**Turgo water turbine for small hydro plants**

**Who needs it**
- Owners of unattended run-of-river stations who want a complete horizontal-shaft Turgo turbine. It drives a standard generator, and one fitter can service it.

**Site and duty**
- Net head 180 m, flow 0.19 m³/s, continuous running, slightly silty water, damp powerhouse.
- At least 250 kW at the shaft at 1,500 rpm.
- The rotor survives runaway at 2,700 rpm.
- Main bearings: 50,000 h rated life.
- Water-filled parts are proof-tested at 27 bar.

**Control and safety**
- Full opening to shut takes 20 to 40 s, to spare the penstock.
- On loss of load or of control supply, water is off the runner within 0.5 s.
- Flow can also be set by hand without power. The powered drive must never turn the hand control.
- Hand forces: at most 150 N.
- Trips and bearing temperatures are reported to the plant.
- No hydraulic or lubricating oil, since the tailrace feeds a river.

**Size and mass**
- At most 1,600 mm along the shaft, 2,600 mm across it and 1,200 mm above the valve-pit floor. The plinth may be up to 300 mm high.
- At most 1,000 kg dry, for the station's hoist.
- The runner comes out upward with the penstock connected.

**It must fit**
- Penstock: EN 1092-2 DN250 PN25, rising from a trench at 45°, anchored by the plant.
- Generator coupling: 275 mm outside, eight pins in 26 mm holes on a 216 mm circle. The generator brings the guard.
- Foundation: six M24 anchors, two rows 800 mm apart, 300 mm pitch, over an open tailrace.
- Supplies: 400 V 50 Hz through a frequency converter, and battery-backed 24 V DC.

**Volume and maker**
- 40 units a year.
- We machine, weld, form sheet, assemble and paint. Regional suppliers offer forging, all common castings, gear cutting, heat treatment, plating, moulding, springs and extrusions.

**Design reasoning**

**What the water gives and what it loads**

The water carries 9.81 × 0.19 × 180 = 335 kW, so 250 kW needs 75% efficiency. I aim for 280 kW, or 83%. The torque is then 280,000 / 157 = 1,780 N m.

The ideal jet speed is √(2 × 9.81 × 180) = 59 m/s. Allowing 3% loss, the jet runs at 57.6 m/s and is 65 mm thick. Stopped dead, it pushes with 190 kg/s × 57.6 = 10.9 kN. Static pressure is 17.7 bar.

**One jet, and a runner sized by the generator**

At 1,500 rpm a 350 mm pitch circle moves at 27.5 m/s, which is 0.46 of the ideal jet speed. A 400 mm circle would give 0.53 and a 300 mm one 0.40, both away from the best range for an impulse runner.

Two thinner jets would not shrink the runner, because speed sets its diameter. The injector reaches 1,747 mm from the shaft's centre line. A second one opposite would make the unit about 3.5 m across, against 2.6 m allowed. One jet it is, 22.5° to the runner's plane and level with the lowest point of the pitch circle.

The runner is a single investment casting in 13% chromium steel, with 20 blades between hub and outer band. At runaway the 514 mm band sees ρv² = 7,750 × 72.7² = 41 MPa as a free ring. The blade roots are blended at 5 mm, since the jet loads each blade once a turn.

**Holding the rotor so that it lifts out**

An overhung runner would leave one side free. With the same room for seals, its bending moment is 10.2 kN × 215 mm = 2.2 kN m. Between bearings 600 mm apart it is 1.4 kN m, so the runner sits between them.

The shaft lies in the plane of the casing's top, in two troughs. Once the half-round hood, coupling pins, foot bolts and bearing thermometers are out, shaft, runner and housings rise together. The injector stays below.

The jet's axial push is at most 10.9 × sin 22.5° = 4.2 kN. On the locating bearing this gives an equivalent load of 0.67 × 6.8 + 4.2 × 4.2 = 22.2 kN. A 22218 spherical roller bearing, rated 325 kN, then lasts (325/22.2)^(10/3) million turns, about 85,000 h. The other bearing floats 2.5 mm each way.

The C45 shaft is 70 mm at the coupling. Counted only to the keyway's floor, 62.5 mm, torsion is 37 MPa. Runner and coupling are shrunk on and keyed. Flingers and drained labyrinths keep spray away from the greased bearings.

**A casing that meets the jet squarely**

A cast casing with 20 mm walls would weigh some 65 kg more in the walls than 12 mm plate, and would need a large pattern for 40 pieces a year. I weld it from S235 plate on a 36 mm frame. The front wall is folded 22.5° to stand square to the jet, so the injector's ring is a plain turned casting. Joint faces, bores and threads are machined after stress relief, so welding distortion is cut away.

**Regulating slowly with a spear**

The 80 mm mouth is closed by a conical spear with 64 mm of travel. Shut, the water holds it in with 1.77 MPa × (5,027 − 1,257 mm²) = 6.7 kN. With packing friction I allow 8 kN.

A hydraulic cylinder would be compact, but the brief bars oil. A 0.55 kW motor drives a bronze nut on a Tr30 × 3 screw through 26.3:1 spur gearing, packed with grease. The spear moves at 1,400 / 60 / 26.3 × 3 = 2.7 mm/s. The converter slows the last 2.5 mm to a tenth of that, to seat the tip gently, so a full stroke shut takes 23 + 9 = 32 s. The thread is self-locking.

A slip clutch limits motor and hand alike: 7.5 kN × 2 faces × 0.1 × 40 mm ≈ 60 N m, or about 21 kN at the spear.

**Keeping the motor off the handwheel**

A handwheel fixed to the gearing would spin whenever the motor runs. This one sits on a fixed journal and meets the layshaft's square only after 6 mm of its 14 mm push. A threaded ring, screwed back ten turns for the full push, bars the square until the fourth. The ring's cone opens the motor's circuit about two turns before the square can be reached, which gives the gears time to stop.

**Taking the jet away quickly**

Shutting the spear in 0.5 s would break the 20 s limit forty times over. So a deflector swings into the jet while the spear closes at its own pace.

A live solenoid holds the latch. Any break in its 24 V supply releases it, and a spring starts the deflector. The visor's arc is centred 12 mm ahead of its pivot, so the jet pulls it in with 10.9 kN × 12 mm ≈ 130 N m. A shock absorber rated 136 J meets the lever before its stop pin. A switch reports the trip.

Two of the deflector's three bushes lie inside the wet casing, where grease could reach the tailrace. All three are therefore turned from acetal, which runs in water without grease. The innermost bears the most, 10.9 kN × 141 / 228 = 6.7 kN on 40 × 25 mm, or 6.7 MPa. With a friction coefficient of 0.25, which I assume, the bushes hold back 10.9 kN × 0.25 × 20 mm = 55 N m of the jet's 130 N m. That friction, and their wear in silt, are to be tested.

**Bringing the water in**

The penstock rises at 45°, so a cast bend turns it level. The spear rod leaves straight through the bend's back. The 12.5 mm wall carries 2.7 × 124 / 12.5 = 27 MPa of hoop stress at the proof test. Ductile iron yields at 220 MPa or more, so the plain wall holds; the stress around the rod sleeve's opening must still be worked out before release. The flanges, ribs and pads come with the casting. At the inlet the working pressure pushes with 1.77 MPa × 48,300 mm² = 85 kN, which the flange bolts pass to the plant's penstock anchor. The inlet flange hangs below the casing, so the base stands 264 mm above the pit floor.

**Processes at 40 a year**

- Flat parts are cut from plate, and troughs and hood shell are rolled.
- Housings, yoke and gear case are iron castings with machining stock on their working faces.
- Spear tip and nozzle mouth are turned from 13% chromium steel, bought hardened and tempered against silt.
- Gears are hobbed.

Bearings, seals, motor, solenoid, switches, thermometers, shock absorber, rod ends and terminal boxes are bought.

**Order of assembly**

1. Weld, relieve, machine and paint casing and hood.
2. Fit the deflector and its shaft.
3. Build the rotor on the bench, lower it in, bolt it down and close the hood.
4. Build spear, nozzle and gland into the bend, pressure-test it and bolt it on.
5. Add screw, yoke, gear case, motor and handwheel.
6. Fit the crank and link, then the bench-built trip gear, and finish the wiring.

**Check against the brief**

- Shaft power of 250 kW: to be tested; 280 kW expected.
- Runaway: the band is at 41 MPa; the blade roots are to be tested.
- Bearing life: met, about 85,000 h at the more heavily loaded bearing.
- 27 bar proof: to be tested on every bend and nozzle.
- Shutting time: met, about 32 s with the slow last 2.5 mm.
- Jet off within 0.5 s: to be tested; 0.3 s estimated.
- Loss of control supply: the latch lets go without current; its time is part of the same test.
- Loss of load: not shown. Only the overspeed relay breaks the 24 V then, after the rotor has sped up. A contact of the generator's breaker must join that circuit.
- Hand control separated from the drive: to be tested; journal and ring keep them apart, provided that the gears stop within the two turns or so between cone and square.
- Hand setting without power: met, 123 turns of the wheel move the spear its full 64 mm.
- Hand force: to be tested; I expect about 25 N at the wheel before gear drag, 80 N to reset the lever before friction and the deflector's weight, which I have yet to work out, and some 100 N to trip by hand.
- Reporting: met, by the trip switch and a Pt100 in each main bearing's housing.
- No oil: missed in one place. Bearings and gears run in grease and the deflector's bushes without any, but the bought shock absorber is damped by a little sealed oil; it sits outside the wet casing. An air damper must replace it, as a rubber buffer would hold the visor partly out of the jet. Its size and throttle have to be worked out and tested, so that the visor neither bounces out of the jet nor comes in late.
- Size: met, 1,451 × 2,305 × 1,087 mm over handwheel, coupling and hood plug. Plinth 264 mm.
- Mass: 850 kg estimated, to be weighed.
- Runner out upward: met, nothing lies over the rotor once the hood is off, and the injector stays bolted on.
- Service by one fitter: to be tried; hood and injector have lifting eyes.
- Silt and damp: wear of runner, spear tip and nozzle mouth is to be tested; the casing is painted, the terminal boxes are IP66.
- Penstock, coupling, anchors and supplies: met, with a DN250 PN25 flange at 45°, eight 26 mm holes on 216 mm in a 275 mm coupling, six anchor holes in rows 800 mm apart at 300 mm pitch, a 400 V motor and a 24 V solenoid.

I accept two weak spots. A full stroke by hand takes 123 turns. Wear in the clutch lowers its spring force, by about an eighth for 0.6 mm. The coupling is bare until the generator's guard is fitted, so the plant's inlet valve must be padlocked shut until then. The air damper is not yet in the model that follows; it, the breaker's contact, the stress around the rod sleeve's opening and the test of the deflector's bushes hold up the release.

design.py (build123d, millimetres) builds the pieces and their assembly, and ends with product, the parts list, where each made piece names the folder of its shop programs. Its other words: bodies: what moves as one, the first standing still; joins: how the copies of a body hold; joints: a tree, each at 0 in the pose drawn; stops: copies that meet at the end of a range; loops: pins that close a linkage; couples: gears, screws, belts and cables; followers: pushed along until they touch; springs: their two ends; order: each copy with the way it comes from, and how far; show: about six seconds of the product at work; stands: false if it is held, hung or bolted down; mounted: what a wall, door or bench holds; along: threaded on before the wire is fixed; yearly: how many are made in a year; spec: the ratings, loads, sizes and flows of such a product; lead: screwed in along its way; drives: what moves each axis; tools: tool points with their payload; harnesses: wires and cables with their ends, holds and runs, cut to length. Part 1 of 6:

FILE: design.py
"""Horizontal single-jet Turgo turbine: 180 m head, 0.19 m3/s, 1500 rpm, 280 kW."""
import math

from build123d import *


# Metric fasteners
PITCH = {2.5: 0.45, 3: 0.5, 4: 0.7, 5: 0.8, 6: 1, 8: 1.25, 10: 1.5, 12: 1.75, 16: 2, 20: 2.5}
CLEAR = {3: 3.4, 4: 4.5, 5: 5.5, 6: 6.6, 8: 9, 10: 11, 12: 13.5, 16: 17.5, 20: 22}
HEXAGON = {5: (8, 3.5), 6: (10, 4), 8: (13, 5.3), 10: (16, 6.4), 12: (18, 7.5), 16: (24, 10), 20: (30, 12.5)}  # across flats, head height
SOCKET = {2.5: (4.5, 2), 3: (5.5, 2.5), 4: (7, 3), 5: (8.5, 4), 6: (10, 5), 8: (13, 6), 10: (16, 8), 12: (18, 10)}  # head, key
SUNK = {16: (33.6, 10, 36), 20: (40.3, 12, 45)}  # ISO 10642: head, key, countersink
NUT_H, THIN_NUT_H = {5: 4.7, 10: 8.4, 12: 10.8}, {10: 5, 12: 6}
WASHER = {10: (10.5, 20, 2), 12: (13, 24, 2.5)}
# DIN 981 lock nuts by thread: number, pitch, outside, face, height, the slots' width and depth; their DIN 5406 washers: outside, thickness, the tabs' width and count, the tongue's depth
LOCK_NUT = {45: (9, 1.5, 65, 56, 10, 6, 2.5), 90: (18, 2, 120, 108, 16, 10, 4), 105: (21, 2, 140, 126, 18, 12, 5)}
TAB_WASHER = {45: (69, 1.25, 6, 13, 2.5), 90: (126, 1.75, 10, 17, 3.5), 105: (145, 1.75, 12, 17, 4.5)}
TIGHT = 0.012  # a small bearing's seat over its bore; twice that on a large one
PIN_TIGHT, PIN_FREE = 0.02, 0.03  # a reamed hole under or over its pin
END_PLAY = 0.5
EDGE = 0.5  # cut edges that a hand meets are broken so much before painting
PILOT, WIDE_PILOT, RELIEF = 0.06, 0.15, 4  # a spigot under its recess, and one of the injector's flanges; the width of a groove at a thread's end or a ground shoulder

# Castings
STOCK, DRAFT, SPOT, BLEND = 3, 1.5, 1.5, 5  # on faces that are machined; degrees; the depth of a spot face; at the foot of ribs and bosses
SLOPE = math.tan(math.radians(DRAFT))

# Casing. x runs along the shaft; heights count from the underside of the base.
FOUNDATION = 264  # the base is anchored this far above the floor of the valve pit
BASE_W, BASE_L, BASE_T = 866, 1116, 36
CASE_W, CASE_L, CASE_H = 720, 1040, 440
WALL, DECK_T, CORNER_R = 12, 20, 108
WALL_H = CASE_H - DECK_T - BASE_T
ANCHOR_D, ANCHORS = 26, [(x, y) for x in (-400, 400) for y in (-300, 0, 300)]  # for M24 anchors
EARTH_AT, EARTH_L, EARTH_WASHER = (-400, 510), 20, WASHER[10]  # M10 for the earth strap
GUSSET_T, GUSSET_H, SIDE_GUSSET_H, GUSSET_X, GUSSET_Y = 15, 85, 52, 258, 395
TROUGH_T = 10
PORT_D, PORT_L, DECK_PORT, DECK_PORT_H = 36, 24, (295, -325), 14
G12, G12_PITCH, G12_CORE = 20.955, 1.814, 19  # ISO 228 G1/2
PLUG_RING = (21, 26, 1.5)  # DIN 7603

# Hood
HOOD_R, HOOD_W, HOOD_T = 370, 360, 8
HOOD_IN, WELD_BEVEL = HOOD_W / 2 - HOOD_T, 5
HOOD_FLANGE_W, HOOD_FLANGE_L, HOOD_FLANGE_T = 460, 850, 18
HOOD_BOLT_X, HOOD_BOLT_Y, HOOD_BOLT_STEP = 205, 398, 122
HOOD_BOLTS = [(HOOD_BOLT_X * (0.4 * k - 1), HOOD_BOLT_Y) for k in range(6)] + [(x, HOOD_BOLT_Y - k * HOOD_BOLT_STEP) for x in (-HOOD_BOLT_X, HOOD_BOLT_X) for k in (1, 2)]
DOWEL_D, DOWEL_IN = 12, 16
DOWEL_SLOT = 2  # the second dowel of a pair stands in a slot along their line
LUG_REACH, LUG_LEAN, LUG_FLANK, LUG_R, LUG_HOLE, LUG_T = 402, 32, 55, 40, 36, 20
HOOD_PORT_X, HOOD_PORT_H = 90, 8
LABYRINTH_R, LABYRINTH_L = 120, 48
LABYRINTH_LIP, LABYRINTH_ROOM, LABYRINTH_WALL, DRAIN_D = 63, 105, 10, 25

# Rotor
RUNNER_X, PITCH_D, BLADES, FIRST_BLADE = 85, 350, 20, 11  # inlet face, pitch circle, blade count and first angle
HUB_D, HUB_TAIL_D, HUB_L, HUB_BORE = 210, 184, 110, 110
BAND_D, BAND_BORE, BAND_L, BAND_EDGE = 514, 490, 82, 3
ROOT_BLEND = 5  # here the jet's 3.7 kN, once a turn, swing the stress by 34 MPa each way
BLADE_HAUNCH = [(236, -2.5), (243, 2.5), (246, 7.5)]  # radius, and what the blade gains all round as it flares into the band
BLADE_NOSE, BEVEL_FROM = 170, 0.17  # degrees of the arc that rounds a blade's inlet edge; the share of both edges that stays round at the root
COLLAR_D, SHIM_T = 128, 4.5  # the shim is ground to bring the runner to the jet, and covers the keyway's end
PULLER_HOLES, PULLER_THREAD_L = (170, 4, 45), 24  # M16, by which the runner is drawn off
# Radius; depth of the inlet and outlet edges along the shaft; how far inlet edge, belly and outlet edge lead in the sense of turning, and their thicknesses
BLADE_ROWS = [(76, (14, 92), (-6, 2, -8), (8, 11, 11)), (105, (11, 97), (-4, 10, -14), (8, 13, 13)), (140, (5, 103), (0, 20, -30), (5, 12, 7)), (175, (3, 106), (1, 24, -38), (3, 11, 4)),
              (205, (4, 98), (-1, 20, -36), (3, 11, 5)), (230, (9, 79), (-5, 10, -27), (6, 14, 9)), (250, (15, 60), (-10, -1, -16), (10, 16, 15))]
SHAFT_D, JOURNAL_D, SEAL_LAND_D, SHAFT_END_D, RUNNER_THREAD = 100, 90, 80, 70, 105  # the seal's land lies below the floor of the tab washer's slot
FLINGER_X, FLINGER_D, FLINGER_HUB_D, FLINGER_L, FLINGER_SCREW_Z, FLINGER_DISC = 174, 190, 124, 62, 54, (16, 26)
FLINGER_RING, FLINGER_RING_Z, FLINGER_GROOVE_W = (99, 3), 40, 4  # an O-ring seals it to the shaft
BEARING_X, BEARING_D, BEARING_B = 300, 160, 40  # 22218
ROLLER_CIRCLE, ROLLER_D, ROLLERS, ROLLER_PLAY = 125, 16.8, 18, 0.06
COUPLING_SEAT_D, BEARING_SEAT_D, RUNNER_SEAT_D = SHAFT_END_D + 0.05, JOURNAL_D + 0.024, HUB_BORE + 0.07  # s6, m5, s6; coupling and runner, bored H7, are shrunk on 0.029 to 0.078 and 0.044 to 0.101 tight
RACE_R = math.hypot((ROLLER_CIRCLE + ROLLER_D) / 2, 0.44 * BEARING_B)
HOUSING_D, HOUSING_L, FOOT_L, FOOT_T = 207, 80, 364, 26
SOLE_FROM, FOOT_SPOT_D, COVER_THREAD_L = 122, 33, 22
FOOT_BOLTS = [(along, across) for along in (-20, 20) for across in (-156, 156)]
FOOT_DOWELS, FOOT_DOWEL_D = [(0, -170), (0, 170)], 10
NIPPLE_ANGLE, NIPPLE_R, NIPPLE_SPOT_D, NIPPLE_THREAD_L = 45, 101, 18, 9
COVER_D, COVER_T, COVER_BOLTS = 204, 12, (182, 6, 30)  # a bolt pattern is circle, count and first angle
COVER_BOSS_D, COVER_BOSS_H = 136, 19
COVER_SPIGOT, COVER_ROOM_D = (HOUSING_L - BEARING_B) / 2, 144
FLOAT, SEAT_PLAY = 2.5, 0.04  # the drive side's bearing is free by so much each way; its outer ring slides in a G7 seat
OUTLET_ANGLE, OUTLET_D, OUTLET_Z, NOTCH_D, NOTCH_Z = 285, 10, -12, 16, -7  # spent grease leaves by a notch in each cover and a hole under it, and drops into the open trough
INNER_SEAL, DRIVE_SEAL, INNER_SEAL_Z, DRIVE_SEAL_Z, INNER_SEAL_FLOOR = (SHAFT_D, 120, 12), (SEAL_LAND_D, 110, 12), 8, 15, -6
END_COVER_ROOM = [(COVER_ROOM_D / 2 - 1, 3, 6), (60, 7, 10), (0, 7)]  # as cast
COUPLING_X, COUPLING_HUB_D, COUPLING_HUB_L, COUPLING_D, COUPLING_T = -384, 150, 88, 275, 50
COUPLING_L = COUPLING_HUB_L + COUPLING_T
COUPLING_HOLES, COUPLING_HOLE_D = (216, 8, 0), 26
COUPLING_RECESS, END_PLATE_D, END_PLATE_T = 15, 94, 14  # the plate holds the coupling against the shaft's shoulder
# Along the shaft: its ends, the two sides of a bearing, the collar behind the runner, the end of the runner's thread
SHAFT_FROM, SHAFT_TO = COUPLING_X - COUPLING_L + COUPLING_RECESS + 1, BEARING_X + BEARING_B / 2 + 22
BEARING_IN, BEARING_OUT = BEARING_X - BEARING_B / 2, BEARING_X + BEARING_B / 2
COLLAR_FROM, COLLAR_TO, RUNNER_THREAD_END = RUNNER_X - HUB_L - 25, RUNNER_X - HUB_L - SHIM_T, RUNNER_X + 25
DRAW_THREAD, DRAW_THREAD_L, DRAW_SINK_D = 20, 42, 24  # the centre hole, which takes the end plate's screw
SEAL_TRACKS = [(COUPLING_X + 8, -SHAFT_TO - 2), (14 - BEARING_IN, 34 - BEARING_IN), (BEARING_IN - 34, BEARING_IN - 14)]  # hard-chromed under sealing lips and dust lips
# DIN 6885 keys: width, height, length, depth in the shaft
RUNNER_KEY, COUPLING_KEY, WHEEL_KEY = (28, 16, 90, 10), (20, 12, 110, 7.5), (8, 7, 18, 4)
RUNNER_KEY_X, COUPLING_KEY_X = RUNNER_X - HUB_L / 2, COUPLING_X - 62

# Injector. s runs along the jet from the nozzle flange's back to the handwheel, t to the far side, h up.
JET_ANGLE, JET_REACH = 22.5, 555
JET_H = CASE_H - PITCH_D / 2
FLANGE_D, FLANGE_T, HOLDER_T, RING_T = 396, 26, 14, 26
FLANGE_BOLTS, HOLDER_SCREWS = (330, 16, 0), (356, 4, 33.75)
RING_S = -FLANGE_T - HOLDER_T
CORNER_S = RING_S - RING_T
BARREL_D, BARREL_BORE, BARREL_END = 284, 262, -215
PIPE_D, PIPE_BORE, BEND_START, BEND_R, BEND_ANGLE, LEG = 273, 248, 178, 365, 45, 388
INLET_D, INLET_T, INLET_FACE_D, INLET_FACE_T, INLET_HOLES, INLET_HOLE_D = 425, 26, 330, 3, (370, 12, 15), 31  # EN 1092-2 DN250 PN25
SLEEVE_D, SLEEVE_END, YOKE_FLANGE_D, YOKE_FLANGE_T, YOKE_BOLTS = 120, 762, 280, 26, (236, 6, 0)
YOKE_SPIGOT_D, SPIGOT_L = 160, 4
RIB_T, RIB_H, EYE_AT = 16, 131, (285, 149)
GAUGE_S, GAUGE_D, GAUGE_H = 112, 42, 155
MOUTH_S, MOUTH_L, MOUTH_D, THROAT_L, SEAT_ANGLE = -225, 45, 80, 3, 85
MOUTH_FLANGE_D, MOUTH_FLANGE_T, MOUTH_ENTRY_D, MOUTH_SPIGOT_D, MOUTH_SCREWS = 200, 15, 140, 192, (174, 8, 22.5)
# The holder's cone as cast, as radius, s and corner radius
HOLDER_OUTSIDE = [(BARREL_BORE / 2 - PILOT, CORNER_S - 4), (120, -112, 150), (101.5, -168, 80), (MOUTH_FLANGE_D / 2, MOUTH_S + SPIGOT_L)]
HOLDER_INSIDE = [(MOUTH_ENTRY_D / 2, MOUTH_S + SPIGOT_L), (84, -172, 300), (105, -112, 200), (116, CORNER_S, 300), (PIPE_BORE / 2, -30)]
MOUTH_THREAD_L, MOUTH_CONE_L = 18, 24
MOUTH_SEAT = [(MOUTH_D / 2, -MOUTH_L), (MOUTH_D / 2, THROAT_L - MOUTH_L), (MOUTH_D / 2 + MOUTH_CONE_L * math.tan(math.radians(SEAT_ANGLE / 2)), THROAT_L - MOUTH_L + MOUTH_CONE_L), (MOUTH_ENTRY_D / 2, 0)]
HOLDER_RING, MOUTH_RING, SQUEEZE = (278, 5), (148, 3), 0.2  # O-rings: bore and cord
SUPPORT_D, SUPPORT_S, SUPPORT_RING_L, SUPPORT_NOSE, SUPPORT_TAIL = 264, -30, 24, 50, 65
VANES, VANE_T, VANE_CHORDS = 4, 12, (60, 17)
ROD_D, ROD_THREAD, ROD_THREAD_L, FINE_PITCH = 40, 24, 32, 2  # M24 x 2 into the crosshead
BUSH_D, ROD_BUSH_L, ROD_PLAY = 50, 60, 0.08
BUSH_TIGHT, BUSH_OVER = 0.05, 0.05  # a bush is bored E6, and closes to H7 as it is pressed in
BUSH_GROOVE_D, BUSH_GROOVE_W, BUSH_SCREW_L = 47, 7, 12  # a set screw in the groove keeps a wet bush in its seat
STROKE, OPENING = 64, 32  # the spear stands half open
TIP_ANGLE, TIP_D, TIP_L, TIP_NECK_D, TIP_NECK_L = 55, 108, 190, 50, 28
TIP_PILOT_D, TIP_PILOT_L, TIP_THREAD, TIP_THREAD_L, TIP_BORE_L = 32, 24, 30, 56, 66
TIP_GROOVE_D, TIP_GROOVE_W, ROD_NECK_D, ROD_NECK_L, SPEAR_SCREW_L = 26, 7, 21, 12, 12  # set screws in ring grooves lock the rod's two threads, wherever these come home
TIP_FLATS, ROD_FLATS = (46, -20, 0), (36, 838, 858)  # for spanners: across, from and to; the rod's lie in the yoke's window, and never reach the gland
TIP_SLOPE = math.tan(math.radians(TIP_ANGLE / 2))
TIP_S = MOUTH_S - MOUTH_L + THROAT_L - MOUTH_D / 2 / TIP_SLOPE + TIP_L + OPENING
PACKING_S, PACKING, PACKINGS = 706, 8, 5  # drawn as the follower squeezes it against rod and bore
SLEEVE_BUSH_S, STUD_THREAD_L, PAD_THREAD_L, BOX_THREAD_L, PORT_THREAD_L = PACKING_S - ROD_BUSH_L, 20, 16, 15, 20
FLANGE_BACK_D = 292  # the bolts' seat begins here
# Turned off the bend, as radius and s: the bolts' seat, and the outer edges of the faces for nozzle and yoke
FLANGE_BACK = [(FLANGE_BACK_D / 2, 0), (FLANGE_D / 2 - 2, 0), (FLANGE_D / 2 + 1, -3), (FLANGE_D / 2 + 1, 2 * STOCK), (FLANGE_BACK_D / 2 - STOCK - EDGE, 2 * STOCK), (FLANGE_BACK_D / 2, STOCK - EDGE)]
FLANGE_EDGES = [[(d / 2 + r, s + out * z) for r, z in ((EDGE, -2 * EDGE), (EDGE, 2 * STOCK), (-EDGE - 2 * STOCK, 2 * STOCK))] for d, s, out in ((FLANGE_D, -FLANGE_T, -1), (YOKE_FLANGE_D, SLEEVE_END, 1))]
FOLLOWER_S, FOLLOWER_NOSE, FOLLOWER_T, STUDS = PACKING_S + PACKING * PACKINGS, 32, 14, (96, 2, 0)

# Spear actuator
YOKE_BACK, YOKE_END, PAD_FROM, PAD_W, PAD_H, PAD_DRAFT = SLEEVE_END + YOKE_FLANGE_T, 985, 800, 84, 98, 1.1
YOKE_SPOT_D, YOKE_RECESS_S, YOKE_THREAD_L, SWITCH_THREAD_L, POST_SLOT_DEEP = 24, SLEEVE_END + SPIGOT_L + 2, 15, 10, 22
POST_S, POST_STEM_D = 914, 16
POST_D, POST_DOG_D, POST_PLAY, POST_SLOT_W = 20, 10, 0.04, 20.1
CROSSHEAD_D, CROSSHEAD_FLAT, CROSSHEAD_FROM, CROSSHEAD_TO = 64, 30, 864, 932
ROD_SOCKET_L = ROD_THREAD_L + 3
LEAD_D, LEAD, LEAD_ANGLE, LEAD_CLEAR, LEAD_ROOT_W = 30, 3, 30, 0.25, 1.05  # ISO 2904 Tr30 x 3
LEAD_FROM, LEAD_TO, LEAD_RELIEF_D = 1000, 1140, 26
YOKE_WALL_S = CROSSHEAD_TO + STROKE - OPENING
YOKE_DRAIN_S, YOKE_DRAIN_D = 812, 10  # for what drips from the gland
SWITCH_T, SWITCH_BACK, SWITCH_BLOCK_H = 26, 11, 22
SWITCH_PRESS, SETTING_OUT = 4.5, 8  # a screw in each arm of the striker is set to open its switch 2.5 before the stop, more than the drive can coast
SWITCH_W, SWITCH_DEEP, SWITCH_TAIL, SWITCH_HEAD, SWITCH_HOLES, SWITCH_AXIS, SWITCH_FREE = 31, 30, 55, 12, 20, 12.5, 21  # EN 50047
SWITCH_TRAVEL, SWITCH_ROLLER_D, SWITCH_ROLLER_B, SWITCH_ROLLER_FREE, SWITCH_LIFT = 6, 11, 4, 31, 3.5  # contacts change at 2; a cam lifts a roller plunger by 3.5
SWITCH_ENTRY_L, SWITCH_ROOM, SWITCH_LID_L, SWITCH_LID_SCREW = 30, (26, 34), 50, (0, -9)
STRIKER_T, STRIKER_ARM, STRIKER_W, STRIKER_REACH = 10, 10, 82, SWITCH_FREE - SWITCH_BACK - SWITCH_PRESS + STROKE / 2 + SETTING_OUT
STRIKER_H = PAD_H + SWITCH_BLOCK_H + SWITCH_AXIS - STRIKER_T / 2
POST_FOOT, POST_DOG_FROM, POST_DOG_TO, POST_TOP, POST_FLATS, POST_FLATS_H, POST_FLATS_L = -31, -17, 14, STRIKER_H + STRIKER_T + 13, 13, STRIKER_H - 14, 12
SWITCH_SCREWS, BLOCK_W, BLOCK_L = (SWITCH_HOLES, 2, 0), 30, 60
POINTER_AT, POINTER_D, POINTER_THREAD_L = (-STRIKER_REACH - STRIKER_ARM / 2, 35), 8, 9  # on the striker
SCALE_L, SCALE_W, SCALE_T, TICKS_FROM, SCALE_SCREWS = 76, 30, 1.5, 12, [(-24, -9), (24, -9)]
TICKS, TICK_W, TICK_DEEP = [(STROKE * (k / 20 - 0.5), 5 if k % 2 else 8 if k % 10 else 12) for k in range(21)], 0.4, 0.3  # place and length, at every 5% of the stroke
GEAR_S, GEAR_DEEP, GEAR_COVER_T, GEAR_W, GEAR_TOP, GEAR_DROP, GEAR_CORNER = 1038, 99, 15, 270, 303, 5, 35
GEAR_COVER_S = GEAR_S + GEAR_DEEP
GEAR_FACE_S = GEAR_COVER_S + GEAR_COVER_T
GEAR_WALL, GEAR_FLOOR, GEAR_THREAD_L = 10, 12, 18
GEAR_SINK_D, GEAR_SINK_L = 15, 10
MODULE, BACKLASH, Z_MOTOR, Z_FIRST, Z_LAY, Z_OUTPUT = 2, 0.15, 22, 100, 18, 104
LAY_H = MODULE * (Z_LAY + Z_OUTPUT) / 2
MOTOR_H = LAY_H + MODULE * (Z_MOTOR + Z_FIRST) / 2
GEAR_SCREW_R = 122
GEAR_SCREWS = [(side * t, h) for side in (-1, 1) for t, h in [(GEAR_SCREW_R / 2, -GEAR_SCREW_R * math.sin(math.pi / 3)), (GEAR_SCREW_R, 0), (GEAR_SCREW_R, LAY_H), (GEAR_SCREW_R, MOTOR_H), (84, 288)]]
GEAR_DOWELS, GEAR_DOWEL_D, GEAR_DOWEL_IN, GEAR_DOWEL_OUT = [(-GEAR_SCREW_R, LAY_H / 2), (GEAR_SCREW_R, 1.5 * LAY_H)], 8, 12, 9
NUT_BOSS_D, CASE_SCREWS, CASE_SCREW_S = 144, (118, 6, 0), GEAR_S + 4
MOTOR_S, MOTOR_BOSS_D, MOTOR_SPIGOT_D, MOTOR_BOLTS = 1012, 168, 110, (130, 4, 45)  # IEC 60072 flange FF130
MOTOR_D, MOTOR_L, MOTOR_FLANGE_D, MOTOR_FLANGE_T, MOTOR_SHAFT_D, MOTOR_SHAFT_L = 156, 237, 160, 10, 19, 40  # frame 80
MOTOR_NECK_Z, MOTOR_COWL_L = -42, 84
MOTOR_RECESS_L = 5
MOTOR_BOX, MOTOR_BOX_T, MOTOR_BOX_Z, MOTOR_GLAND_T, MOTOR_ENTRY_L = 98, 116, -100, 97, 50  # terminal box
MOTOR_ROOM, MOTOR_LID_T, MOTOR_LID_SCREWS = 32, 8, (118, 4, 45)
FILLER_S, FILLER_D, FILLER_H = 1080, 32, 4
THRUST_BORE, THRUST_D, THRUST_T = 50, 90, 21.75  # 30210
THRUST_FROM, THRUST_TO = YOKE_END + SPIGOT_L, GEAR_S + 2
THRUST_SHIM = (70, THRUST_D - 0.2, 1)  # DIN 988, picked to leave the pair 0.1 of end play at most
THRUST_FLOOR = THRUST_TO + THRUST_SHIM[2]
GREASE_S, GREASE_ANGLE, GREASE_R, GREASE_WAY_D = (THRUST_FROM + THRUST_TO) / 2, 120, NUT_BOSS_D / 2 - SPOT, 4  # between the thrust bearings, and on through the nut
NUT_SEAT_D, NUT_THREAD_L, NUT_FROM, NUT_END, NUT_SEAL = 45, 70, YOKE_END - 8, 1104, (40, 52, 7)  # the seal keeps the grease in
OUTPUT_S, OUTPUT_B, OUTPUT_WEB, FIRST_S, FIRST_B, FIRST_WEB, FIRST_HUB_D, FIRST_BORE = 1062, 26, 13, 1106, 20, 10, 48, 25
SPACER_D, SPACER_T, WHEEL_RIM, WHEEL_HOLE_D = 28, 10, 14, 24  # the rim counts from the pitch circle
# Slip clutch: 7.5 kN of spring on two greased faces let the output wheel slip on the drive nut at 61 N m, under motor or hand
SLIP_D, SLIP_FLATS, LINING_T, SLIP_PLATE_T = 112, 40, 1.5, 7.5
DISC_SPRING, DISC_SPRING_FREE, DISC_SPRING_H = (46, 90, 2.5), 5.7, 3.5  # DIN 2093 C 90, set where its curve is flat: 0.6 of wear costs an eighth of its force
SLIP_FROM, SLIP_PLATE_S = OUTPUT_S - LINING_T - SLIP_PLATE_T, OUTPUT_S + OUTPUT_WEB + LINING_T
SLIP_NUT_S, SLIP_SEAT_D = SLIP_PLATE_S + SLIP_PLATE_T + DISC_SPRING_H, NUT_SEAT_D - 0.04
# A sensor in the case's floor counts the arms of a pressure plate, 7 a second; they stand still when the clutch slips
PULSE_R, PULSE_ARMS, PULSE_ARM_W = 87, 8, 24
SLIP_SENSOR_AT, SLIP_SENSOR_S, SLIP_SENSOR_D, SLIP_SENSOR_L, SLIP_SENSOR_THREAD_L, SLIP_SENSOR_NUT = (82.5, 0), SLIP_FROM - 1, 8, 45, 38, (4, 13)  # M8 x 1
LAY_TEETH, PINION_TEETH = (Z_LAY, OUTPUT_S - 2, OUTPUT_S + OUTPUT_B + 2), (Z_MOTOR, FIRST_S - 2, FIRST_S + FIRST_B + 2)  # count, from and to
WHEEL_KEY_S = FIRST_S + FIRST_B / 2
LAY_BEARING, PINION_BEARING = (20, 47, 14), (15, 35, 11)  # 6204 and 6202
FLOOR_BEARING, FLOOR_SHOULDER_D, FLOOR_ROOM_D = (12, 28, 8), 16, 24  # 6001, 5.4 kN against 0.5 at slip; it passes the output wheel's teeth, so the layshaft goes in with its wheel and both bearings on
FLOOR_SEAT_D = FLOOR_BEARING[0] + 0.008  # k5
LAY_S, LAY_FRONT_S, PINION_S, PINION_FRONT_S = GEAR_S + GEAR_FLOOR, FIRST_S + FIRST_B + SPACER_T, MOTOR_S + 5, GEAR_COVER_S + 1
PINION_SCREW_S, PINION_D, PINION_SOCKET_TO = MOTOR_S + MOTOR_SHAFT_L / 2, 34, MOTOR_S + MOTOR_SHAFT_L + 6
MOTOR_KEY, RUN_OUT_S, RUN_OUT_D = (6, 6, 30, 3.5), MOTOR_S + MOTOR_SHAFT_L, 10  # the blind keyway runs out in a cross hole beyond the key
CAP_T = 7
PINION_CAP_D, PINION_CAP_BOLTS = 66, (52, 4, 0)
LAY_CAP_D, LAY_CAP_BOLTS, LAY_CAP_NECK_D, LAY_CAP_L = 76, (62, 4, 0), 46, 45
ROD_CAP_D, ROD_CAP_BOLTS, ROD_CAP_NECK_D, ROD_CAP_L, ROD_CAP_SPIGOT_D = 88, (72, 4, 0), 46, 35, 44
ROD_CAP_ROOM, PINION_CAP_ROOM, LAY_SEAL = (34, ROD_CAP_L - 5), PINION_BEARING[1] - 6, (LAY_BEARING[0], 35, 7)
COVER_BORES = [(0, ROD_CAP_SPIGOT_D, ROD_CAP_BOLTS), (LAY_H, LAY_BEARING[1], LAY_CAP_BOLTS), (MOTOR_H, PINION_BEARING[1], PINION_CAP_BOLTS)]  # height, bore, the cap's bolts
HAND_S, HAND_D, HAND_RIM_D, HAND_DISH, HAND_HUB_D = 1211, 320, 26, 50, 64
# The handwheel turns on a journal of the layshaft's cap, and touches nothing that the motor turns. Pushed in, it takes the layshaft's square after 6
HAND_HUB_L, HAND_BORE, HAND_BORE_L, HAND_PLAY, SPOKES = 65, 36, 54, 0.08, 5
HAND_STROKE = HAND_S - GEAR_FACE_S - LAY_CAP_L
SQUARE, SQUARE_PLAY, SQUARE_D, SQUARE_S, LAY_END = 14, 0.2, 18, HAND_S + HAND_BORE_L - HAND_STROKE - 1, HAND_S + HAND_BORE_L - 6
KEEPER_Z, KEEPER_SEAT_R, KEEPER_SINK_D, KEEPER_GROOVE_D = 8, 25, 11, 29  # a screw's tip in a groove keeps it on
DETENT_Z, DETENT_DEEP, DETENT_FLOOR, DETENT_L, DETENT_BALL_D, DETENT_LIFT = 32, 1.5, 1.6, 16, 4.5, 1.5  # a ball plunger holds it out or in
# A ring on the cap's neck bars the hub's way until it is screwed back. Its cone opens the motor's circuit two turns before the square can be reached, so the gears stand still by then;
# the circuit closes again only when the ring has pushed the wheel out
DELAY_THREAD, DELAY_PITCH, DELAY_L, DELAY_TURNS, KNURL_D, KNURL_L = 45, 1.5, 26, 10, 58, 7
DELAY_S, DELAY_TRAVEL = HAND_S - DELAY_L, DELAY_TURNS * DELAY_PITCH
CAM_R, CAM_RAMP, CAM_L, INTERLOCK_ANGLE, INTERLOCK_BLOCK_H = 27, (13, 19), 5, -16, 32  # the ring's cone, the length that its track runs on over the hub, and its switch
DRAG_D, DRAG_L, DRAG_TIP_D, DRAG_TIP_OUT, DRAG_TIP_L = 4, 6, 2, 1, 1.9  # a nylon-tipped set screw keeps the ring where it is left

# Deflector and its trip gear; places are (s, h)
PIVOT, PIVOT_D, PIVOT_HUB_D, PIVOT_BUSH_L = (-255, -120), 40, 64, 25
VISOR_R, VISOR_FROM, VISOR_ARC, VISOR_LEAD, VISOR_EDGE_T = 192, 94, 29, 12, -45  # the arc's centre leads the pivot, so the jet pulls it in with 130 N m, over twice the bushes' friction
ARM_T, ARM_THICK, VISOR_THICK, PIVOT_PIN_T = 70, 32, 24, 115
ARM_BOSS_D, ARM_FRONT, ARM_HEEL = 76, [(29, 22), (0, 62, 60)], [(-70, 24, 70), (-28, -24)]  # wide at the root, where the jet's 11 kN bends it sideways
STAY_T, PIVOT_SLEEVE_FROM, PIVOT_SLEEVE_TO, PIVOT_SEAL_D, PIVOT_SEAL_B = -75, 128, 246, 52, 7
CRANK_R, CRANK_ANGLE, CRANK_THICK = 66, -90, 25
TRIP_T, TRIP_PLATE_THICK, LEVER_THICK = 265, 10, 15
# Lever and pawl turn in dry-running plastic bushes, on stainless sleeves that are screwed to the plate; no steel of theirs rubs
PIN_D, PIN_BORE, PIN_BUSH_D, PIN_BUSH_L, PIN_BUSH_LEAD, PIN_FLANGE_D, PIN_FLANGE_T, PIN_COLLAR_T, PIN_PLAY = 16, 10.2, 18, 17, 0.8, 24, 1, 2, 0.08
PIN_L = PIN_COLLAR_T + PIN_BUSH_L + 2 * END_PLAY
# The link has a right-hand and a left-hand rod end, which take up what its two pins are out of line. A sixth of a turn moves the visor 1.5;
# it is set with the lever on its stop pin, until the visor's edge stands 6 past the jet
LINK_D, LINK_FLATS, LINK_ROD_L, LINK_THREAD_L, LINK_RELIEF = 12, 17, 415, 34, (9.4, 5)  # the relief's diameter and width
ROD_END_L, ROD_END_THREAD_L, ROD_END_EYE, ROD_END_BALL, ROD_END_NECK_D, ROD_END_HEXAGON = 50, 22, (30, 12), (22.23, 16), 17.5, (19, 6.5)  # ISO 12240-4
ARM_BACK, PIVOT_HUB_FROM, PIVOT_HUB_TO, CROSS_PIN_D, PIVOT_PLAY = -ARM_T - ARM_THICK, END_PLAY - PIVOT_SLEEVE_FROM, 4 - ARM_T, 10, 0.12  # c8, as the shaft bends under the jet
LEVER_T = TRIP_T - PIN_COLLAR_T - END_PLAY - PIN_FLANGE_T
LEVER_FACE_T = LEVER_T - LEVER_THICK
LINK_T = LEVER_FACE_T - WASHER[LINK_D][2] - ROD_END_BALL[1] / 2
LEVER_AT, LEVER_ARM, LEVER_W, LEVER_RANGE = (205, 50), 100, 28, (-1, 22.5)
LEVER_KNEE, LEVER_LEAN, LEVER_ROD_D, LEVER_ROD_L, GRIP_D, GRIP_L, GRIP_TAPER_L = (-4, 88), 22, 16, 70, 36, 85, 62
LEVER_THREAD_L, GRIP_THREAD_L = 15, 25  # M10 at both ends of the rod
STOP_R, STOP_D = 70, 16
TRIP_SWITCH_AT = (260.5, 20)  # the lever presses it when the deflector is right in the jet
# A shock absorber takes the 50 J that spring and jet give the deflector, before the lever meets its stop pin. It lies in the link's plane, and along the path
# of a roller on the lever's tail, which passes under the pivot at half its stroke and rolls 0.5 over its button
BUFFER_AT, BUFFER_T, BUFFER_D, BUFFER_L, BUFFER_STROKE, BUFFER_ROD_D, BUTTON_D, BUTTON_L = (242.5, -105), LINK_T, 25, 110, 25, 8, 19, 9
BUFFER_LUG_Z, BUFFER_LUG_W, BUFFER_LUG_FOOT, BUFFER_NUT = 8, 40, 50, (8, 32)
TAIL_R, TAIL_LAG, TAIL_ROLLER, TAIL_COLLAR, TAIL_STUD_L, TAIL_THREAD_L = 155, 18, (30, 14), (21, 0.6), 25, 13  # KR30: diameter and width of its ring, and of the collar on each side
SPRING_ARM, SPRING_L, SPRING_FREE, SPRING_D, SPRING_WIRE, SPRING_T, SPRING_POST_D, POST_HEAD_T = 64, 204, 126, 28, 3.2, 226, 10, 5  # 250 N latched, 170 N tripped
LEVER_POST, ANCHOR_POST = (LEVER_FACE_T - SPRING_T, LEVER_THICK - 1), (TRIP_T - SPRING_T, TRIP_PLATE_THICK)  # reach to the spring, and thread
PAWL_AT, PAWL_L, PAWL_LEAN, PAWL_PIN, PAWL_PIN_D = (236, 133), 79, 25, (254, 105), 6
# The pawl's end slopes, so the lever's roller throws it out with 2.7 N m, over three times the friction of a dry pivot.
# The live solenoid holds it in, with 100 of its 200 N; a push of some 100 N on the grip trips it by hand
PAWL_SLOPE, PAWL_END, LATCH_ROLLER, LATCH_Z, LATCH_LAND_D, LATCH_ROOM_D, NOSE_R = 8, (-4, 9), (6, 19, 6), 8, 10, 26, 6.5
SOLENOID_S, SOLENOID_L, SOLENOID_W, SOLENOID_TOP, SOLENOID_STROKE, PLUNGER_D = 333, 85, 54, 33, 6, 14
PLUNGER_BAR, PLUNGER_SLOT = (62, 21, 8), 6  # length, height and thickness; the pawl's pin rises in the slot as it swings out
SOLENOID_SCREWS = [(along, up) for along in (14, 50) for up in (-9, 9)]
BRACKET_AT, BRACKET_T, BRACKET_W, BRACKET_H, BRACKET_THICK = (165, 40), 156, 90, 96, 12
BRACKET_TOP, BRACKET_KNEE, KNEE_THICK, WEB_S, WEB_THICK = 100, 87, 6, 156, 15
BRACKET_BOLTS = [(along, up) for along in (-29, 29) for up in (-30, 30)]

# Terminal box and cables
BOX_S, BOX_T, BOX_SIZE, BOX_DEEP, BOX_LID, BOX_WALL, BOX_SEAT = 624, 100, (160, 160), 71, 20, 4, 10
BOX_FEET, LID_SCREW_IN, LID_SINK_L, SIDE_BOSS_D = (104, 2, 0), 9, 6, 28
RAIL_X, RAIL_L, RAIL_SCREWS, TERMINAL_W, TERMINAL_H, TERMINAL_MOUTH, END_STOP_W = 12, 126, (110, 2, 90), 5.2, 47.7, 22.825, 8  # EN 60715 35 x 7.5
NETS = ["SLIP+", "SLIP-", "OPEN 11", "OPEN 12", "DROP 13", "DROP 14", "PE", "W", "V", "U", "STOP 1", "STOP 2", "TRIP-", "TRIP+", "SHUT 11", "SHUT 12"]  # the terminals from below
GLAND_D, GLAND_L, GLAND_H, GLAND_Z, GLAND_STEP, POWER_CABLE, CONTROL_CABLE, SLIP_CABLE = 20, 8, 27, 50, 33, 9.5, 6.1, 4.5  # M20 x 1.5
SOLENOID_GLAND, SOLENOID_ENTRY_L, SOLENOID_LID_SCREWS = (69, -21), 34, [(5, -22), (SOLENOID_L - 5, 22)]
UNIT_LID_T, UNIT_THREAD_L = 2, 10  # the lids over the terminals of switches and solenoid
CLIP_W, CLIP_BAND, CLIP_LOOP, CLIP_REACH = 12, 0.8, 9, 11.5  # P-clip 6
BEND_CLIP_AT, BEND_CLIP_T, YOKE_CLIP_BACK, YOKE_CLIP_H, GEAR_CLIP_S = (455, 30), 170, 28, 88, 1060

# Bearing thermometers and their box behind the hood
PROBE_ANGLE, PROBE_D, PROBE_L, PROBE_THREAD_L, PROBE_HEAD_L = 60, 6, 18, 7, 32  # the tip ends 3 short of the outer ring
POCKET_D, POCKET_L = PROBE_D + 0.2, PROBE_L + END_PLAY  # filled with heat paste
SENSOR_BOX_Y, SENSOR_BOX_SIZE, SENSOR_BOX_DEEP, SENSOR_BOX_FEET, SENSOR_GLAND_Z = 474, (175, 80), 37, (120, 2, 20), 20
STRIP_X, STRIP_POLES, STRIP_PITCH, STRIP_W, STRIP_H, STRIP_BODY_H = 28, 4, 8, 16.5, 13, 6.4
STRIP_WIRE_Z, STRIP_TUBE_D, STRIP_BORE, STRIP_CLAMPS, STRIP_SCREWS = 3.4, 4.4, 2.8, 8.4, (2 * STRIP_PITCH, 2, 90)
DECK_CLIP_Y, CABLE_CORNER, DECK_THREAD_L = 256, 85, 10

UP = (Align.CENTER, Align.CENTER, Align.MIN)
FLIP, UPRIGHT = Rot(0, 180, 0), Rot(-90, 0, 0)  # z reversed; z along y


# ---------------------------------------------------------------- places

def turn(point, angle, about=(0, 0)):
    """A point turned by an angle, and counted from another."""
    c, s = math.cos(math.radians(angle)), math.sin(math.radians(angle))
    return (about[0] + point[0] * c - point[1] * s, about[1] + point[0] * s + point[1] * c, *point[2:])


def circle_of(pattern):
    d, count, first = pattern
    return [turn((d / 2, 0), first + 360 * k / count) for k in range(count)]


def lid_screws(size):
    return [(u * (size[0] / 2 - LID_SCREW_IN), v * (size[1] / 2 - LID_SCREW_IN)) for u in (-1, 1) for v in (-1, 1)]


JET_SIN, JET_COS = math.sin(math.radians(JET_ANGLE)), math.cos(math.radians(JET_ANGLE))
ALONG, ACROSS = Vector(JET_SIN, -JET_COS, 0), Vector(JET_COS, JET_SIN, 0)
BASE, WALLS, DECK = Pos(0, 0, FOUNDATION), Pos(0, 0, FOUNDATION + BASE_T), Pos(0, 0, FOUNDATION + CASE_H)
JET = Pos(Vector(RUNNER_X, 0, FOUNDATION + JET_H) + ALONG * JET_REACH) * Rot(0, 0, JET_ANGLE - 90)
INLET = Pos(BEND_START, 0, -BEND_R) * Rot(0, BEND_ANGLE, 0) * Pos(LEG, 0, BEND_R) * Plane.YZ.location  # the inlet's face, in s, t, h
CRANK_PIN = turn((CRANK_R, 0), CRANK_ANGLE, PIVOT)
LEVER_PIN = (LEVER_AT[0], LEVER_AT[1] - LEVER_ARM)
LINK_L = math.dist(CRANK_PIN, LEVER_PIN)
LINK_ANGLE = math.degrees(math.atan2(LEVER_PIN[1] - CRANK_PIN[1], LEVER_PIN[0] - CRANK_PIN[0]))
TAIL_AT = turn((0, -TAIL_R), -TAIL_LAG)  # the buffer's roller, on the lever
SPRING_HOOK = (LEVER_AT[0], LEVER_AT[1] - SPRING_ARM)
SPRING_LAP = SPRING_POST_D / 2 + SPRING_WIRE  # each hook reaches so far past its post
SPRING_ANCHOR = (SPRING_HOOK[0] + SPRING_L - 2 * SPRING_LAP, SPRING_HOOK[1])
STOP_PINS = [turn((side * (LEVER_W + STOP_D) / 2, -STOP_R), angle, LEVER_AT) for side, angle in zip((-1, 1), LEVER_RANGE)]
PAD_BOLTS = [turn(p, 0, BRACKET_AT) for p in BRACKET_BOLTS]
SIDE_BOSSES = [(BOX_T, 6, [turn(p, 0, (BOX_S, 0)) for p in circle_of(BOX_FEET)]), (BEND_CLIP_T, 5, [BEND_CLIP_AT])]  # on the bend, for terminal box and cable clip: t, thread, places
YOKE_CLIP = Pos(PAD_W / 2, YOKE_CLIP_H, YOKE_END + STOCK) * Rot(0, -PAD_DRAFT, 0) * Pos(0, 0, -YOKE_CLIP_BACK) * Plane.YZ.location
GEAR_CLIP = Pos(GEAR_W / 2, LAY_H, GEAR_CLIP_S) * Plane.YZ.location
PIVOT_SHAFT_FROM, PIVOT_SHAFT_TO = -LEVER_FACE_T - CRANK_THICK - 2, PIVOT_BUSH_L + 2 - STAY_T
CROSS_PINS = [Pos(0, 0, -t) * Rot(0, 0, CRANK_ANGLE) * UPRIGHT for t in (PIVOT_PIN_T, LEVER_FACE_T + CRANK_THICK / 2)]  # in the deflector's shaft
NIPPLE, PROBE = [Rot(0, 0, -angle) * Pos(0, NIPPLE_R, 0) * UPRIGHT for angle in (NIPPLE_ANGLE, PROBE_ANGLE)]
GREASE_OUTLETS = [side * Rot(0, 0, OUTLET_ANGLE) * Pos(HOUSING_D / 2 + 1, 0, HOUSING_L / 2 + OUTLET_Z) * Plane.YZ.location for side in (Pos(), FLIP)]
NOTCH_AT = turn(((BEARING_D + COVER_ROOM_D) / 4, 0), OUTLET_ANGLE)
DRAIN = Pos(0, LABYRINTH_R, LABYRINTH_L / 2) * UPRIGHT  # it opens straight down, across the spray's way
SUPPORT_SCREW, STAY_SCREW = [Rot(0, 0, angle) * Pos(0, BUSH_GROOVE_D / 2 + BUSH_SCREW_L, z) * UPRIGHT for angle, z in ((0, ROD_BUSH_L / 2 - SUPPORT_NOSE), (90, PIVOT_BUSH_L / 2))]
TIP_SCREW = Pos(0, TIP_GROOVE_D / 2 + SPEAR_SCREW_L, -TIP_PILOT_L / 2) * UPRIGHT
CROSSHEAD_SCREW = Pos(0, ROD_NECK_D / 2 + SPEAR_SCREW_L, CROSSHEAD_FROM + ROD_NECK_L - TIP_GROOVE_W / 2) * UPRIGHT
NUT_NIPPLE = Rot(0, 0, -GREASE_ANGLE) * Pos(0, GREASE_R, GREASE_S) * UPRIGHT
# Where each tab washer lies on its shaft: z toward the nut, y toward the tongue's slot
RUNNER_LOCK, BEARING_LOCKS = Pos(0, 0, RUNNER_X), [Pos(0, 0, -BEARING_OUT) * FLIP, Pos(0, 0, BEARING_OUT)]
OUTPUT_LOCK = Pos(0, 0, SLIP_NUT_S) * Rot(0, 0, 180)
SHAFT_LOCKS = [(RUNNER_THREAD, RUNNER_LOCK), *[(JOURNAL_D, place) for place in BEARING_LOCKS]]
LEVER_SOCKET = Pos(LEVER_KNEE) * Pos(0, 0, LEVER_THICK / 2) * Rot(0, 0, LEVER_LEAN) * UPRIGHT
KEEPER, DETENT = [Pos(0, -r, z) * Plane.XZ.location for r, z in ((KEEPER_SEAT_R, KEEPER_Z), (HAND_BORE / 2 + 0.2, DETENT_Z))]  # in the handwheel, z pointing out
DRAG = Pos(0, -DELAY_THREAD / 2, KNURL_L / 2) * Plane.XZ.location  # in the delay ring, z pointing out
INTERLOCK = Pos(0, LAY_H, GEAR_COVER_T + INTERLOCK_BLOCK_H) * Rot(0, 0, INTERLOCK_ANGLE + 90) * Pos(0, -CAM_R - SWITCH_ROLLER_FREE)  # on the gear cover
TRIP_SWITCH = Pos(TRIP_SWITCH_AT) * Rot(0, 0, 90)  # on the trip plate
INTERLOCK_SCREWS, TRIP_SWITCH_SCREWS = [[tuple((switch * Pos(p)).position)[:2] for p in circle_of(SWITCH_SCREWS)] for switch in (INTERLOCK, TRIP_SWITCH)]


def on_shaft(x):
    """On the main shaft: z along it, y up."""
    return DECK * Pos(x, 0, 0) * Plane.YZ.location


def outward(x):
    """The same on both sides of the runner, left first, z pointing away from it."""
    return [on_shaft(-x) * FLIP, on_shaft(x)]


def on_jet(s, t=0, h=0):
    """z along the jet toward the handwheel, y up."""
    return JET * Pos(s, t, h) * Plane.YZ.location


def beside(place, t):
    """In an upright plane beside the jet: x is s, y is h, z points to the near side."""
    return JET * Pos(place[0], t, place[1]) * Plane.XZ.location


def corner_y(x, s=CORNER_S):
    """Where the plane square to the jet at s crosses x."""
    return ((x - RUNNER_X) * JET_SIN - JET_REACH - s) / JET_COS


CORNER_X = RUNNER_X + (JET_REACH + CORNER_S - CASE_L / 2 * JET_COS) / JET_SIN
CORNER_L = (CASE_W / 2 - CORNER_X) / JET_COS - WALL * JET_COS  # to the inner edge of the right wall
SLEEVE_HOLE = (corner_y(CASE_W / 2 - WALL, PIVOT[0]), JET_H + PIVOT[1] - BASE_T)  # on the inside of the right wall
SWITCHES = [Pos(POST_S + side * SWITCH_BACK, side * SWITCH_T, PAD_H + SWITCH_BLOCK_H) * Rot(0, 0, 90 * side) for side in (-1, 1)]  # shut, open
SETTING_SCREWS = [Rot(0, 0, angle) * Pos(STRIKER_REACH + STRIKER_ARM, -SWITCH_T, STRIKER_T / 2) * Plane.YZ.location for angle in (0, 180)]  # on the backs of the striker's arms
SCALE = Pos(POST_S + POINTER_AT[0] + STROKE / 2 - OPENING, SWITCH_T, PAD_H)
PAD_THREADS = [Plane.YZ.location.inverse() * place for place in (*[switch * Pos(x, y, -SWITCH_BLOCK_H) for switch in SWITCHES for x, y in circle_of(SWITCH_SCREWS)], *[SCALE * Pos(p) for p in SCALE_SCREWS])]  # in the yoke
MOTOR_SCREWS, SOLENOID_HOLES = [turn(p, 0, (0, MOTOR_H)) for p in circle_of(MOTOR_BOLTS)], [turn(p, 0, (SOLENOID_S, PAWL_PIN[1])) for p in SOLENOID_SCREWS]

PAWL_EYE, CRANK_CROSS_PIN = (PAWL_PIN[0] - PAWL_AT[0], PAWL_PIN[1] - PAWL_AT[1]), Pos(0, 0, -CRANK_THICK / 2) * UPRIGHT
LATCH_AT = turn(turn((0, -LATCH_ROLLER[1] / 2), -PAWL_SLOPE, (0, -PAWL_L)), PAWL_LEAN, (PAWL_AT[0] - LEVER_AT[0], PAWL_AT[1] - LEVER_AT[1]))  # the roller, on the lever
# Cable entries, each in its own piece, z pointing out
SWITCH_ENTRY = Pos(0, -SWITCH_TAIL, SWITCH_DEEP / 2) * Plane.XZ.location
MOTOR_ENTRIES = [Pos(MOTOR_GLAND_T, -MOTOR_BOX / 2, MOTOR_BOX_Z + side * GLAND_STEP / 2) * Plane.XZ.location * Rot(0, 0, 90) for side in (-1, 1)]  # from the terminal box, from the handwheel's switch
SOLENOID_ENTRY = Pos(SOLENOID_GLAND) * Plane.XZ.location * Rot(0, 0, 90)
BOX_ENTRIES = {name: Rot(0, 0, angle) * Pos(BOX_SIZE[0] / 2, step * GLAND_STEP, GLAND_Z) * Plane.YZ.location
               for name, angle, step in (("shut", 180, -1.5), ("motor", 180, -0.5), ("open", 180, 0.5), ("slip", 180, 1.5), ("trip", 0, 0.5), ("deflector", 0, -0.5), ("supply", -90, -1), ("control", -90, 1.5))}
SENSOR_ENTRIES = [Rot(0, 0, angle) * Pos(SENSOR_BOX_SIZE[side] / 2, 0, SENSOR_GLAND_Z) * Plane.YZ.location for angle, side in ((180, 0), (0, 0), (90, 1))]  # left, right, to the plant
# Left, then right: the terminal strips in their box, x toward the gland, and the three clips of each thermometer's cable on the deck
STRIPS = [Rot(0, 0, angle) * Pos(STRIP_X, 0, BOX_SEAT) for angle in (180, 0)]
DECK_CLIPS = [Pos(side * x, y) * Rot(0, 0, 90 - side * angle) * Pos(CLIP_REACH, 0) for side in (-1, 1)
              for x, y, angle in ((BEARING_X, DECK_CLIP_Y, 90), (BEARING_X, SENSOR_BOX_Y - CABLE_CORNER, 90), (BEARING_X - CABLE_CORNER, SENSOR_BOX_Y, 0))]
DECK_THREADS = [*[tuple(clip.position)[:2] for clip in DECK_CLIPS], *[turn(p, 0, (0, SENSOR_BOX_Y)) for p in circle_of(SENSOR_BOX_FEET)]]
# Where the units' lids lie, z pointing out, and the cable in a clip, z along it
SWITCH_LID, SOLENOID_LID = Pos(0, 0, SWITCH_DEEP - UNIT_LID_T), Pos(0, SOLENOID_TOP - UNIT_LID_T, 0) * UPRIGHT
MOTOR_LID, CLIP_EYE = Pos(MOTOR_BOX_T, 0, MOTOR_BOX_Z) * Plane.YZ.location, Pos(-CLIP_REACH, 0, CLIP_LOOP / 2 + CLIP_BAND) * UPRIGHT


# ---------------------------------------------------------------- sketches and features

def outline(*points, plane=Plane.XY):
    """A polygon; a third number rounds that corner."""
    with BuildSketch(plane) as sketch:
        area = sum(a[0] * b[1] - a[1] * b[0] for a, b in zip(points, points[1:] + points[:1]))
        Polygon(*[p[:2] for p in (points if area > 0 else points[::-1])], align=None)
        for x, y, radius in (p for p in points if len(p) == 3):
            fillet(sketch.vertices().sort_by_distance((x, y, 0))[0], radius)
    return sketch.sketch


def profile(*points):
    """Half of a turned section, as radius and z; a third number chamfers that corner."""
    corners = []
    for before, point, after in zip(points[-1:] + points[:-1], points, points[1:] + points[:1]):
        here = Vector(point[:2])
        corners += [here + (Vector(p[:2]) - here).normalized() * point[2] for p in (before, after)] if len(point) == 3 else [here]
    return outline(*[(c.X, c.Y) for c in corners], plane=Plane.XZ)


def stepped(start, *steps, lead=1):
    """Half section of a shaft from its diameters and the z at which each ends, with a lead-in on every step."""
    points, sizes = [(0, start)], [0, *(d for d, _ in steps), 0]
    for k, (d, end) in enumerate(steps):
        for z, neighbour in ((start, sizes[k]), (end, sizes[k + 2])):
            points.append((d / 2, z, min(lead, (d - neighbour) / 5)) if d > neighbour else (d / 2, z))
        start = end
    return profile(*points, (0, start))


def teeth(count):
    """Involute spur teeth, 20 degrees, one of them on the x axis."""
    pitch, pressure = MODULE * count / 2, math.radians(20)
    base, root, tip = pitch * math.cos(pressure), pitch - 1.25 * MODULE, pitch + MODULE
    neck = pitch - MODULE  # the root is rounded below this
    foot = max(base, neck)

    def flank(r):
        roll = math.acos(base / max(r, base))
        return math.degrees((math.pi * MODULE / 2 - BACKLASH) / (2 * pitch) + math.tan(pressure) - pressure - math.tan(roll) + roll)

    edges = []
    for k in range(count):
        def at(r, side, tooth=k):
            return turn((r, 0), 360 * tooth / count + side * flank(r))
        for side in (-1, 1):
            edges.append(Edge.make_three_point_arc(at(foot, side), at((foot + tip) / 2, side), at(tip, side)))
            if foot > neck:
                edges.append(Edge.make_line(at(neck, side), at(foot, side)))
        edges += [Edge.make_line(at(tip, -1), at(tip, 1)), Edge.make_three_point_arc(at(neck, 1), turn((root, 0), 360 * (k + 0.5) / count), at(neck, -1, k + 1))]
    return Face(Wire(edges))


def boss(d, start, end, at=((0, 0),), mode=Mode.ADD):
    """Cylinders along z."""
    with Locations(*[(x, y, (start + end) / 2) for x, y in at]):
        Cylinder(d / 2, abs(end - start), mode=mode)


def bore(d, start, end, at=((0, 0),)):
    boss(d, start, end, at, Mode.SUBTRACT)


def tapped(d, start, end, at=((0, 0),)):
    """Blind threads, drilled three pitches deeper."""
    bore(d, start, end, at)
    bore(d - PITCH[d], start, end + math.copysign(3 * PITCH[d], end - start), at)


def eased_bore(d, start, end, edge=EDGE, at=(0, 0)):
    """With a chamfer at both ends."""
    revolve(Pos(at) * profile((0, start), (d / 2 + edge, start), (d / 2, start + edge), (d / 2, end - edge), (d / 2 + edge, end), (0, end)), Axis((*at, 0), (0, 0, 1)), mode=Mode.SUBTRACT)


def grease_way(place, depth):
    """For a nipple M10 x 1."""
    with Locations(place):
        bore(NIPPLE_SPOT_D, 0, 10)
        bore(10, -NIPPLE_THREAD_L, 0)
        bore(9, -depth, 0)


def dowel_slot(d, place):
    with BuildSketch(Plane(place)) as slot:
        SlotCenterToCenter(DOWEL_SLOT, d + PIN_FREE)
    return slot.sketch


def key_place(key, d):
    return Pos(0, d / 2 - key[3], 0) * UPRIGHT


def key_seat(key, d, z, angle=0):
    """The sketch of a key's seat, on its floor in the shaft."""
    with BuildSketch(Plane(Pos(0, 0, z) * Rot(0, 0, angle) * key_place(key, d))) as seat:
        SlotOverall(key[2], key[0], rotation=90)
    return seat.sketch


def keyway(key, d, start, end):
    with Locations((0, 0, (start + end) / 2)):
        Box(key[0], d / 2 + key[1] - key[3] + 0.3, abs(end - start), align=(Align.CENTER, Align.MIN, Align.CENTER), mode=Mode.SUBTRACT)


def two_flats(across, start, end, angle=0):
    with Locations((0, 0, (start + end) / 2)), PolarLocations(across, 2, angle):
        Box(across, 2 * across, end - start, mode=Mode.SUBTRACT)


def tongue_slot_sizes(d):
    """Width and depth of the slot for a tab washer's tongue."""
    _, _, width, _, depth = TAB_WASHER[d]
    return width + 0.5, depth + 0.5
